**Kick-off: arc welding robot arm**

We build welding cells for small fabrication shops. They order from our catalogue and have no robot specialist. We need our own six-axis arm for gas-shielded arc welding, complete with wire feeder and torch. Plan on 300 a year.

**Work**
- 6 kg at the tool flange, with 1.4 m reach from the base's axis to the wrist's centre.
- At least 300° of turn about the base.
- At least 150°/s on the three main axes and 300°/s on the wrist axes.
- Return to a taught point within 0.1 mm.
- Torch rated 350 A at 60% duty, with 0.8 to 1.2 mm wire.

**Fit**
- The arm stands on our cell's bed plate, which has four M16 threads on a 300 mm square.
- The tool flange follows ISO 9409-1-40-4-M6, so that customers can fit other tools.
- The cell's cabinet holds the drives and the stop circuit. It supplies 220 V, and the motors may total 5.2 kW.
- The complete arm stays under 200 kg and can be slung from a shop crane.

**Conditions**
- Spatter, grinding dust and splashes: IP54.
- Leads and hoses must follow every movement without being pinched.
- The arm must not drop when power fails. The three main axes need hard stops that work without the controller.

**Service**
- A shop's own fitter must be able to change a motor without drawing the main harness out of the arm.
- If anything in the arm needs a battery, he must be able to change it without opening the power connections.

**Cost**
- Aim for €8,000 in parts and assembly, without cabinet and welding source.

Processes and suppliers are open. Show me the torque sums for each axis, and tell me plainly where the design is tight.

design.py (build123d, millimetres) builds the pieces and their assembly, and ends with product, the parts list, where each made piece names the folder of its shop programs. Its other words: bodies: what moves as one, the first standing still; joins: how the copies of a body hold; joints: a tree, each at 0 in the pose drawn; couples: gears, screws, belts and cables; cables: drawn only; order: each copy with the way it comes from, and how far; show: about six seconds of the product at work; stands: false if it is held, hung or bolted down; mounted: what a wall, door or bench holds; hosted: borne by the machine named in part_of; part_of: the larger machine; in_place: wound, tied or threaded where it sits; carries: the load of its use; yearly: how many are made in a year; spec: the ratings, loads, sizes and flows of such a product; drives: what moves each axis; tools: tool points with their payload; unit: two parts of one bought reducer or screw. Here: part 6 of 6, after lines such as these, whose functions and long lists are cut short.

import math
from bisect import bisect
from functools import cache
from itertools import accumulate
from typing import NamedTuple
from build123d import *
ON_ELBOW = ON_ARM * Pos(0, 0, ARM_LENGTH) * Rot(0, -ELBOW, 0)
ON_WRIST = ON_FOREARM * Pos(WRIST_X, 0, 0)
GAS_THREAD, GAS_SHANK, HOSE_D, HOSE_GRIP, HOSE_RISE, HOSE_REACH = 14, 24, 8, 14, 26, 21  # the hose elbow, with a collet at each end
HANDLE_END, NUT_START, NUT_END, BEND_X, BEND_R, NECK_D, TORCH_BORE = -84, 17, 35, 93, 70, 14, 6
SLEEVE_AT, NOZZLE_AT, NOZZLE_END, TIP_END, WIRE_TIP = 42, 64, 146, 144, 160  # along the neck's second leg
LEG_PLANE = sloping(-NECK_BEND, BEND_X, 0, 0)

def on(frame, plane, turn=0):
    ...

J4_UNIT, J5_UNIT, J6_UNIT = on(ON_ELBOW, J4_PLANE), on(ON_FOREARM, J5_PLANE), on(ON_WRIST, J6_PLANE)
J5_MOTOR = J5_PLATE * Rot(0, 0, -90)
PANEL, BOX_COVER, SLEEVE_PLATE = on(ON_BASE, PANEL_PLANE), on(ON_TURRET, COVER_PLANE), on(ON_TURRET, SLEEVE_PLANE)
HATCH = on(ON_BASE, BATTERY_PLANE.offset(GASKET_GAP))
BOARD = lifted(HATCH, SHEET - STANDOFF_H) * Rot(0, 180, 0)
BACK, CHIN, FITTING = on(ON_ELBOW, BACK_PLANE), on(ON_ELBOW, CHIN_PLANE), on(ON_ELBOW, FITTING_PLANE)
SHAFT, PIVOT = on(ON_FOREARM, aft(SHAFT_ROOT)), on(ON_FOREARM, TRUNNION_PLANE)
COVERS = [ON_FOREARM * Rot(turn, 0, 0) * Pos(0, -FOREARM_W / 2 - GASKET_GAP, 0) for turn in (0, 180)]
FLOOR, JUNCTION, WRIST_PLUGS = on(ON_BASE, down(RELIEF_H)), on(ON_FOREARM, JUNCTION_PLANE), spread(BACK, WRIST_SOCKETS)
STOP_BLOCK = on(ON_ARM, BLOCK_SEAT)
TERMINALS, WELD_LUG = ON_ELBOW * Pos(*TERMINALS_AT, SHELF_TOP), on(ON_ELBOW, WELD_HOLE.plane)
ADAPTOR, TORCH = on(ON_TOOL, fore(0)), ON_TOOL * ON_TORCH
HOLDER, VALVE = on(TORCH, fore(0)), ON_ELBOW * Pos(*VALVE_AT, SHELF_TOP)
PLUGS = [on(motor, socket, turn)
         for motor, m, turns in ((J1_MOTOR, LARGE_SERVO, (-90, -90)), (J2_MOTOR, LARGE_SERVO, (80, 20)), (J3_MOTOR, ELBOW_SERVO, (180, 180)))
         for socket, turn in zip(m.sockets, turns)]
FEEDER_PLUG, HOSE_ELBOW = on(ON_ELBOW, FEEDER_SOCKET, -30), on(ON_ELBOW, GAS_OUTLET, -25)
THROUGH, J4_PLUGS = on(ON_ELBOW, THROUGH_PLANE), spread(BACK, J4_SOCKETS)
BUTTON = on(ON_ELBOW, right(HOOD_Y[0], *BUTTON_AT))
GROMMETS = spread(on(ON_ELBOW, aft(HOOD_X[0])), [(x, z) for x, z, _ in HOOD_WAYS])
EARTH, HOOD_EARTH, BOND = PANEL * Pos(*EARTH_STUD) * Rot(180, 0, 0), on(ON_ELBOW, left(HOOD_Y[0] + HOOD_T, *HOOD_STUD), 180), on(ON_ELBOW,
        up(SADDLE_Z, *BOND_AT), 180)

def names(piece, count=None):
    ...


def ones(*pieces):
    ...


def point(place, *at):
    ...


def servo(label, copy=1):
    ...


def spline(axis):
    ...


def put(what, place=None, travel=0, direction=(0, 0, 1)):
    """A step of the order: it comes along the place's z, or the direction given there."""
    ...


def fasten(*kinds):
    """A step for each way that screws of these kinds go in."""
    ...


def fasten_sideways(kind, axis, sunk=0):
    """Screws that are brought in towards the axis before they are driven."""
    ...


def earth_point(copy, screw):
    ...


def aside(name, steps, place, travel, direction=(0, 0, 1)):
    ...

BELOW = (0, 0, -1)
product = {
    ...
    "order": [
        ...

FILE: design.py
        *aside("forearm", [
            put("Forearm-1"), put("Wrist body-1", ON_WRIST, 160, (1, 0, 0)),
            put([*spline("J5"), *ones("J5 flexspline", "J5 wave generator")], J5_UNIT, 45, BELOW), *fasten("J5 case screw", "J5 output screw"),
            *aside("J6 drive", [put([*servo("Wrist", 2), "Wrist rotor-2"]), put("J6 motor plate-1", J6_UNIT, 30), *fasten("J6 motor screw"),
                                put([*spline("J6"), *ones("J6 flexspline", "J6 wave generator")], J6_UNIT, 30), *fasten("J6 input screw")], J6_UNIT,
                                120),
            *fasten("J6 case screw"), put("Wrist cap-1", J6_UNIT, 40), *fasten("Cap screw"), put("Flange ring-1", J6_UNIT, 5),
            *aside("tool flange", [put("Tool flange-1"), put("Dowel-2", J6_UNIT, 10)], J6_UNIT, 10), *fasten("J6 output screw", "Flange plug"),
            put("Lead clamp-1", PIVOT, 45),
            put(ones("Wrist bearing inner", "Wrist bearing outer"), PIVOT, 40), put("Trunnion-1", PIVOT, 40), *fasten("Trunnion screw"),
            put("Trunnion bush-1", PIVOT, 40),
            *aside("J5 motor", [put([*servo("Wrist"), "Wrist rotor-1"]), put("J5 motor plate-1", J5_MOTOR, 30), *fasten("J5 motor screw")], J5_MOTOR,
                   125), put(names("J5 washer", 4), J5_MOTOR, 10), *fasten("J5 plate screw"),
            put(names("J5 pulley", 2), J5_MOTOR, 25), put("J5 belt-1", J5_MOTOR, 15), put(names("J5 pulley flange", 2), J5_MOTOR, 5),
            *fasten("J5 motor pulley screw", "J5 input pulley screw"), put("Wrist connector-1", JUNCTION, 20),
            *fasten("Junction screw", "Zero plug")], J4_UNIT, 20),
        *fasten_sideways("Collar screw", J4_UNIT),
        *[put(name, place, 14) for name, place in reversed([*zip(names("Motor plug", 6), PLUGS)])],
        put(ones("Wrist plug", "Wrist signal plug", "J4 plug", "J4 signal plug"), BACK, 12), put("Sleeve fitting-1", FITTING, 50),
        put("Feeder socket-1", FITTING, 12), put("Feed-through-1", THROUGH, 45), put("Lead lug-1", THROUGH, 15), put("Lead clip-1", THROUGH, 15),
        *fasten("Fitting screw", "Feeder socket screw", "Feed-through screw", "Lug screw", "Lead clip screw"),
        {"put": ["Lug boot-1"], "in_place": "opened"},
        put("Hose elbow-1", FITTING, GAS_SHANK + 3), put("Feeder plug-1", FITTING, 12),
        put("Panel gasket-1", PANEL, 5), *aside("panel", [
            put("Connector panel-1"), put(ones("Power socket", "Signal socket", "Welding socket", "Gas inlet", "Drain outlet"), PANEL, 25),
            *fasten("Connector screw", "Earth screw", "Drain plug"),
            *[put(name, EARTH, 12) for name in ones("Earth washer", "Earth lug", "Earth nut")],
            put(ones("Welding socket nut", "Gas inlet nut", "Drain outlet nut"), PANEL, 25, BELOW)], PANEL, 30), *fasten("Panel screw"),
        put("Battery gasket-1", HATCH, 5),
        *aside("battery", [put("Battery cover-1"), put(names("Standoff", 4), HATCH, 15), put("Battery board-1", BOARD, 15), *fasten("Board screw")],
               HATCH, 40), *fasten("Battery screw"),
        put("Box cover-1", BOX_COVER, 5), put("Chin gasket-1", CHIN, 5), put("Chin cover-1", CHIN, 5), put("Rear gasket-1", BACK, 45),
        put("Rear cover-1", BACK, 45),
        *[put(name, cover, 30, (0, -1, 0)) for piece in ("Side gasket", "Side cover") for name, cover in zip(names(piece, 2), COVERS)],
        *fasten("Box screw", "Chin screw", "Rear screw", "Cover screw"),
        put("Shelf-1", ON_ELBOW, 10), put(names("Shelf washer", 4), ON_ELBOW, 10), *fasten("Shelf screw"),
        *aside("feeder", [put(ones("Feeder frame", "Feeder motor", "Feed roll", "Pressure arm", "Euro socket")),
                          *fasten("Gear motor screw", "Pivot screw")], ON_ELBOW, 10),
        put(ones("Gas valve", "Valve coil"), ON_ELBOW, 10), put("Feeder terminals-1", ON_ELBOW, 10), put("Welding lug-1", WELD_LUG, 10),
        *fasten("Feeder screw", "Valve screw", "Terminal screw", "Welding screw"),
        *earth_point(3, "Bonding screw"), put("Stop block-1", STOP_BLOCK, 15), *fasten("Block screw"),
        *aside("hood", [put("Hood-1"), put(ones("Liner grommet", "Hose grommet"), GROMMETS[0], 10), put("Inching button-1", BUTTON, 40),
                        put("Button nut-1", BUTTON, 40, BELOW), *fasten("Hood earth screw"),
                        *[put(f"Earth {piece}-2", HOOD_EARTH, 12) for piece in ("washer", "lug", "nut")],
                        put("Hood corner-1", ON_ELBOW, 30, (1, 0, 0)), *fasten("Corner screw")], ON_ELBOW, 200), *fasten("Hood screw"),
        *aside("torch bracket", [put("Torch adaptor-1"), put(names("Crank dowel", 2), ADAPTOR, 10), put("Torch crank-1", ADAPTOR, 10),
                                 *fasten("Crank screw"), put("Torch spacer-1", HOLDER, 10), put("Torch holder-1", HOLDER, 10),
                                 *fasten("Holder screw", "Lock screw", "Head set screw")], ADAPTOR, 15), *fasten("Tool screw"),
        put(ones("Torch body", "Neck nut", "Swan neck", "Nozzle insulator", "Nozzle holder", "Gas nozzle", "Contact tip"), TORCH, 30),
        put("Clamp cap-1", TORCH, 20), *fasten("Clamp screw"),
        put(ones("Euro plug", "Cable guard"), ON_ELBOW, 15, (1, 0, 0)),
    ],
    "show": [
        {"move": {"J1": -62, "J2": 48, "J3": 14, "J4": 28, "J5": 38, "J6": -40}, "seconds": 1.6},
        {"move": {"J1": -12, "J2": 48, "J3": 14, "J4": -28, "J5": 38, "J6": 40, "wire feed": 1440}, "seconds": 2.4, "steady": True},
        {"move": {"J1": 104, "J2": 14, "J3": -10, "J4": 0, "J5": 50, "J6": 0}, "seconds": 1.4},
        {"move": {"J1": 0, "J2": 0, "J3": 0, "J4": 0, "J5": 0, "J6": 0}, "seconds": 1.2},
    ],
    "carries": [{"on": ["Shelf-1"], "newtons": 150}, {"on": ["Tool flange-1"], "newtons": 60}],
    "stands": False,
    "mounted": ["Base-1"],
    "part_of": "welding cell",
    "spec": {"grams": 161000, "volts": 220, "watts": 5200, "ip": 54, "mates": [["Base-1", "holes 300"], ["Tool flange-1", "PCD 40"]],
             "flows": [{"of": "argon", "bar": 3, "in": point(HOSE_ELBOW, 0, 0, 3 - GAS_SHANK), "out": point(HOSE_ELBOW, 3 - HOSE_REACH, 0, HOSE_RISE),
                        "bore": 5},
                       {"of": "argon", "bar": 0.2, "in": point(TORCH, HANDLE_END + 3, 0, 0),
                        "out": point(on(TORCH, LEG_PLANE), 6.2, 0, NOZZLE_END - 8), "bore": 2.5}]},
}
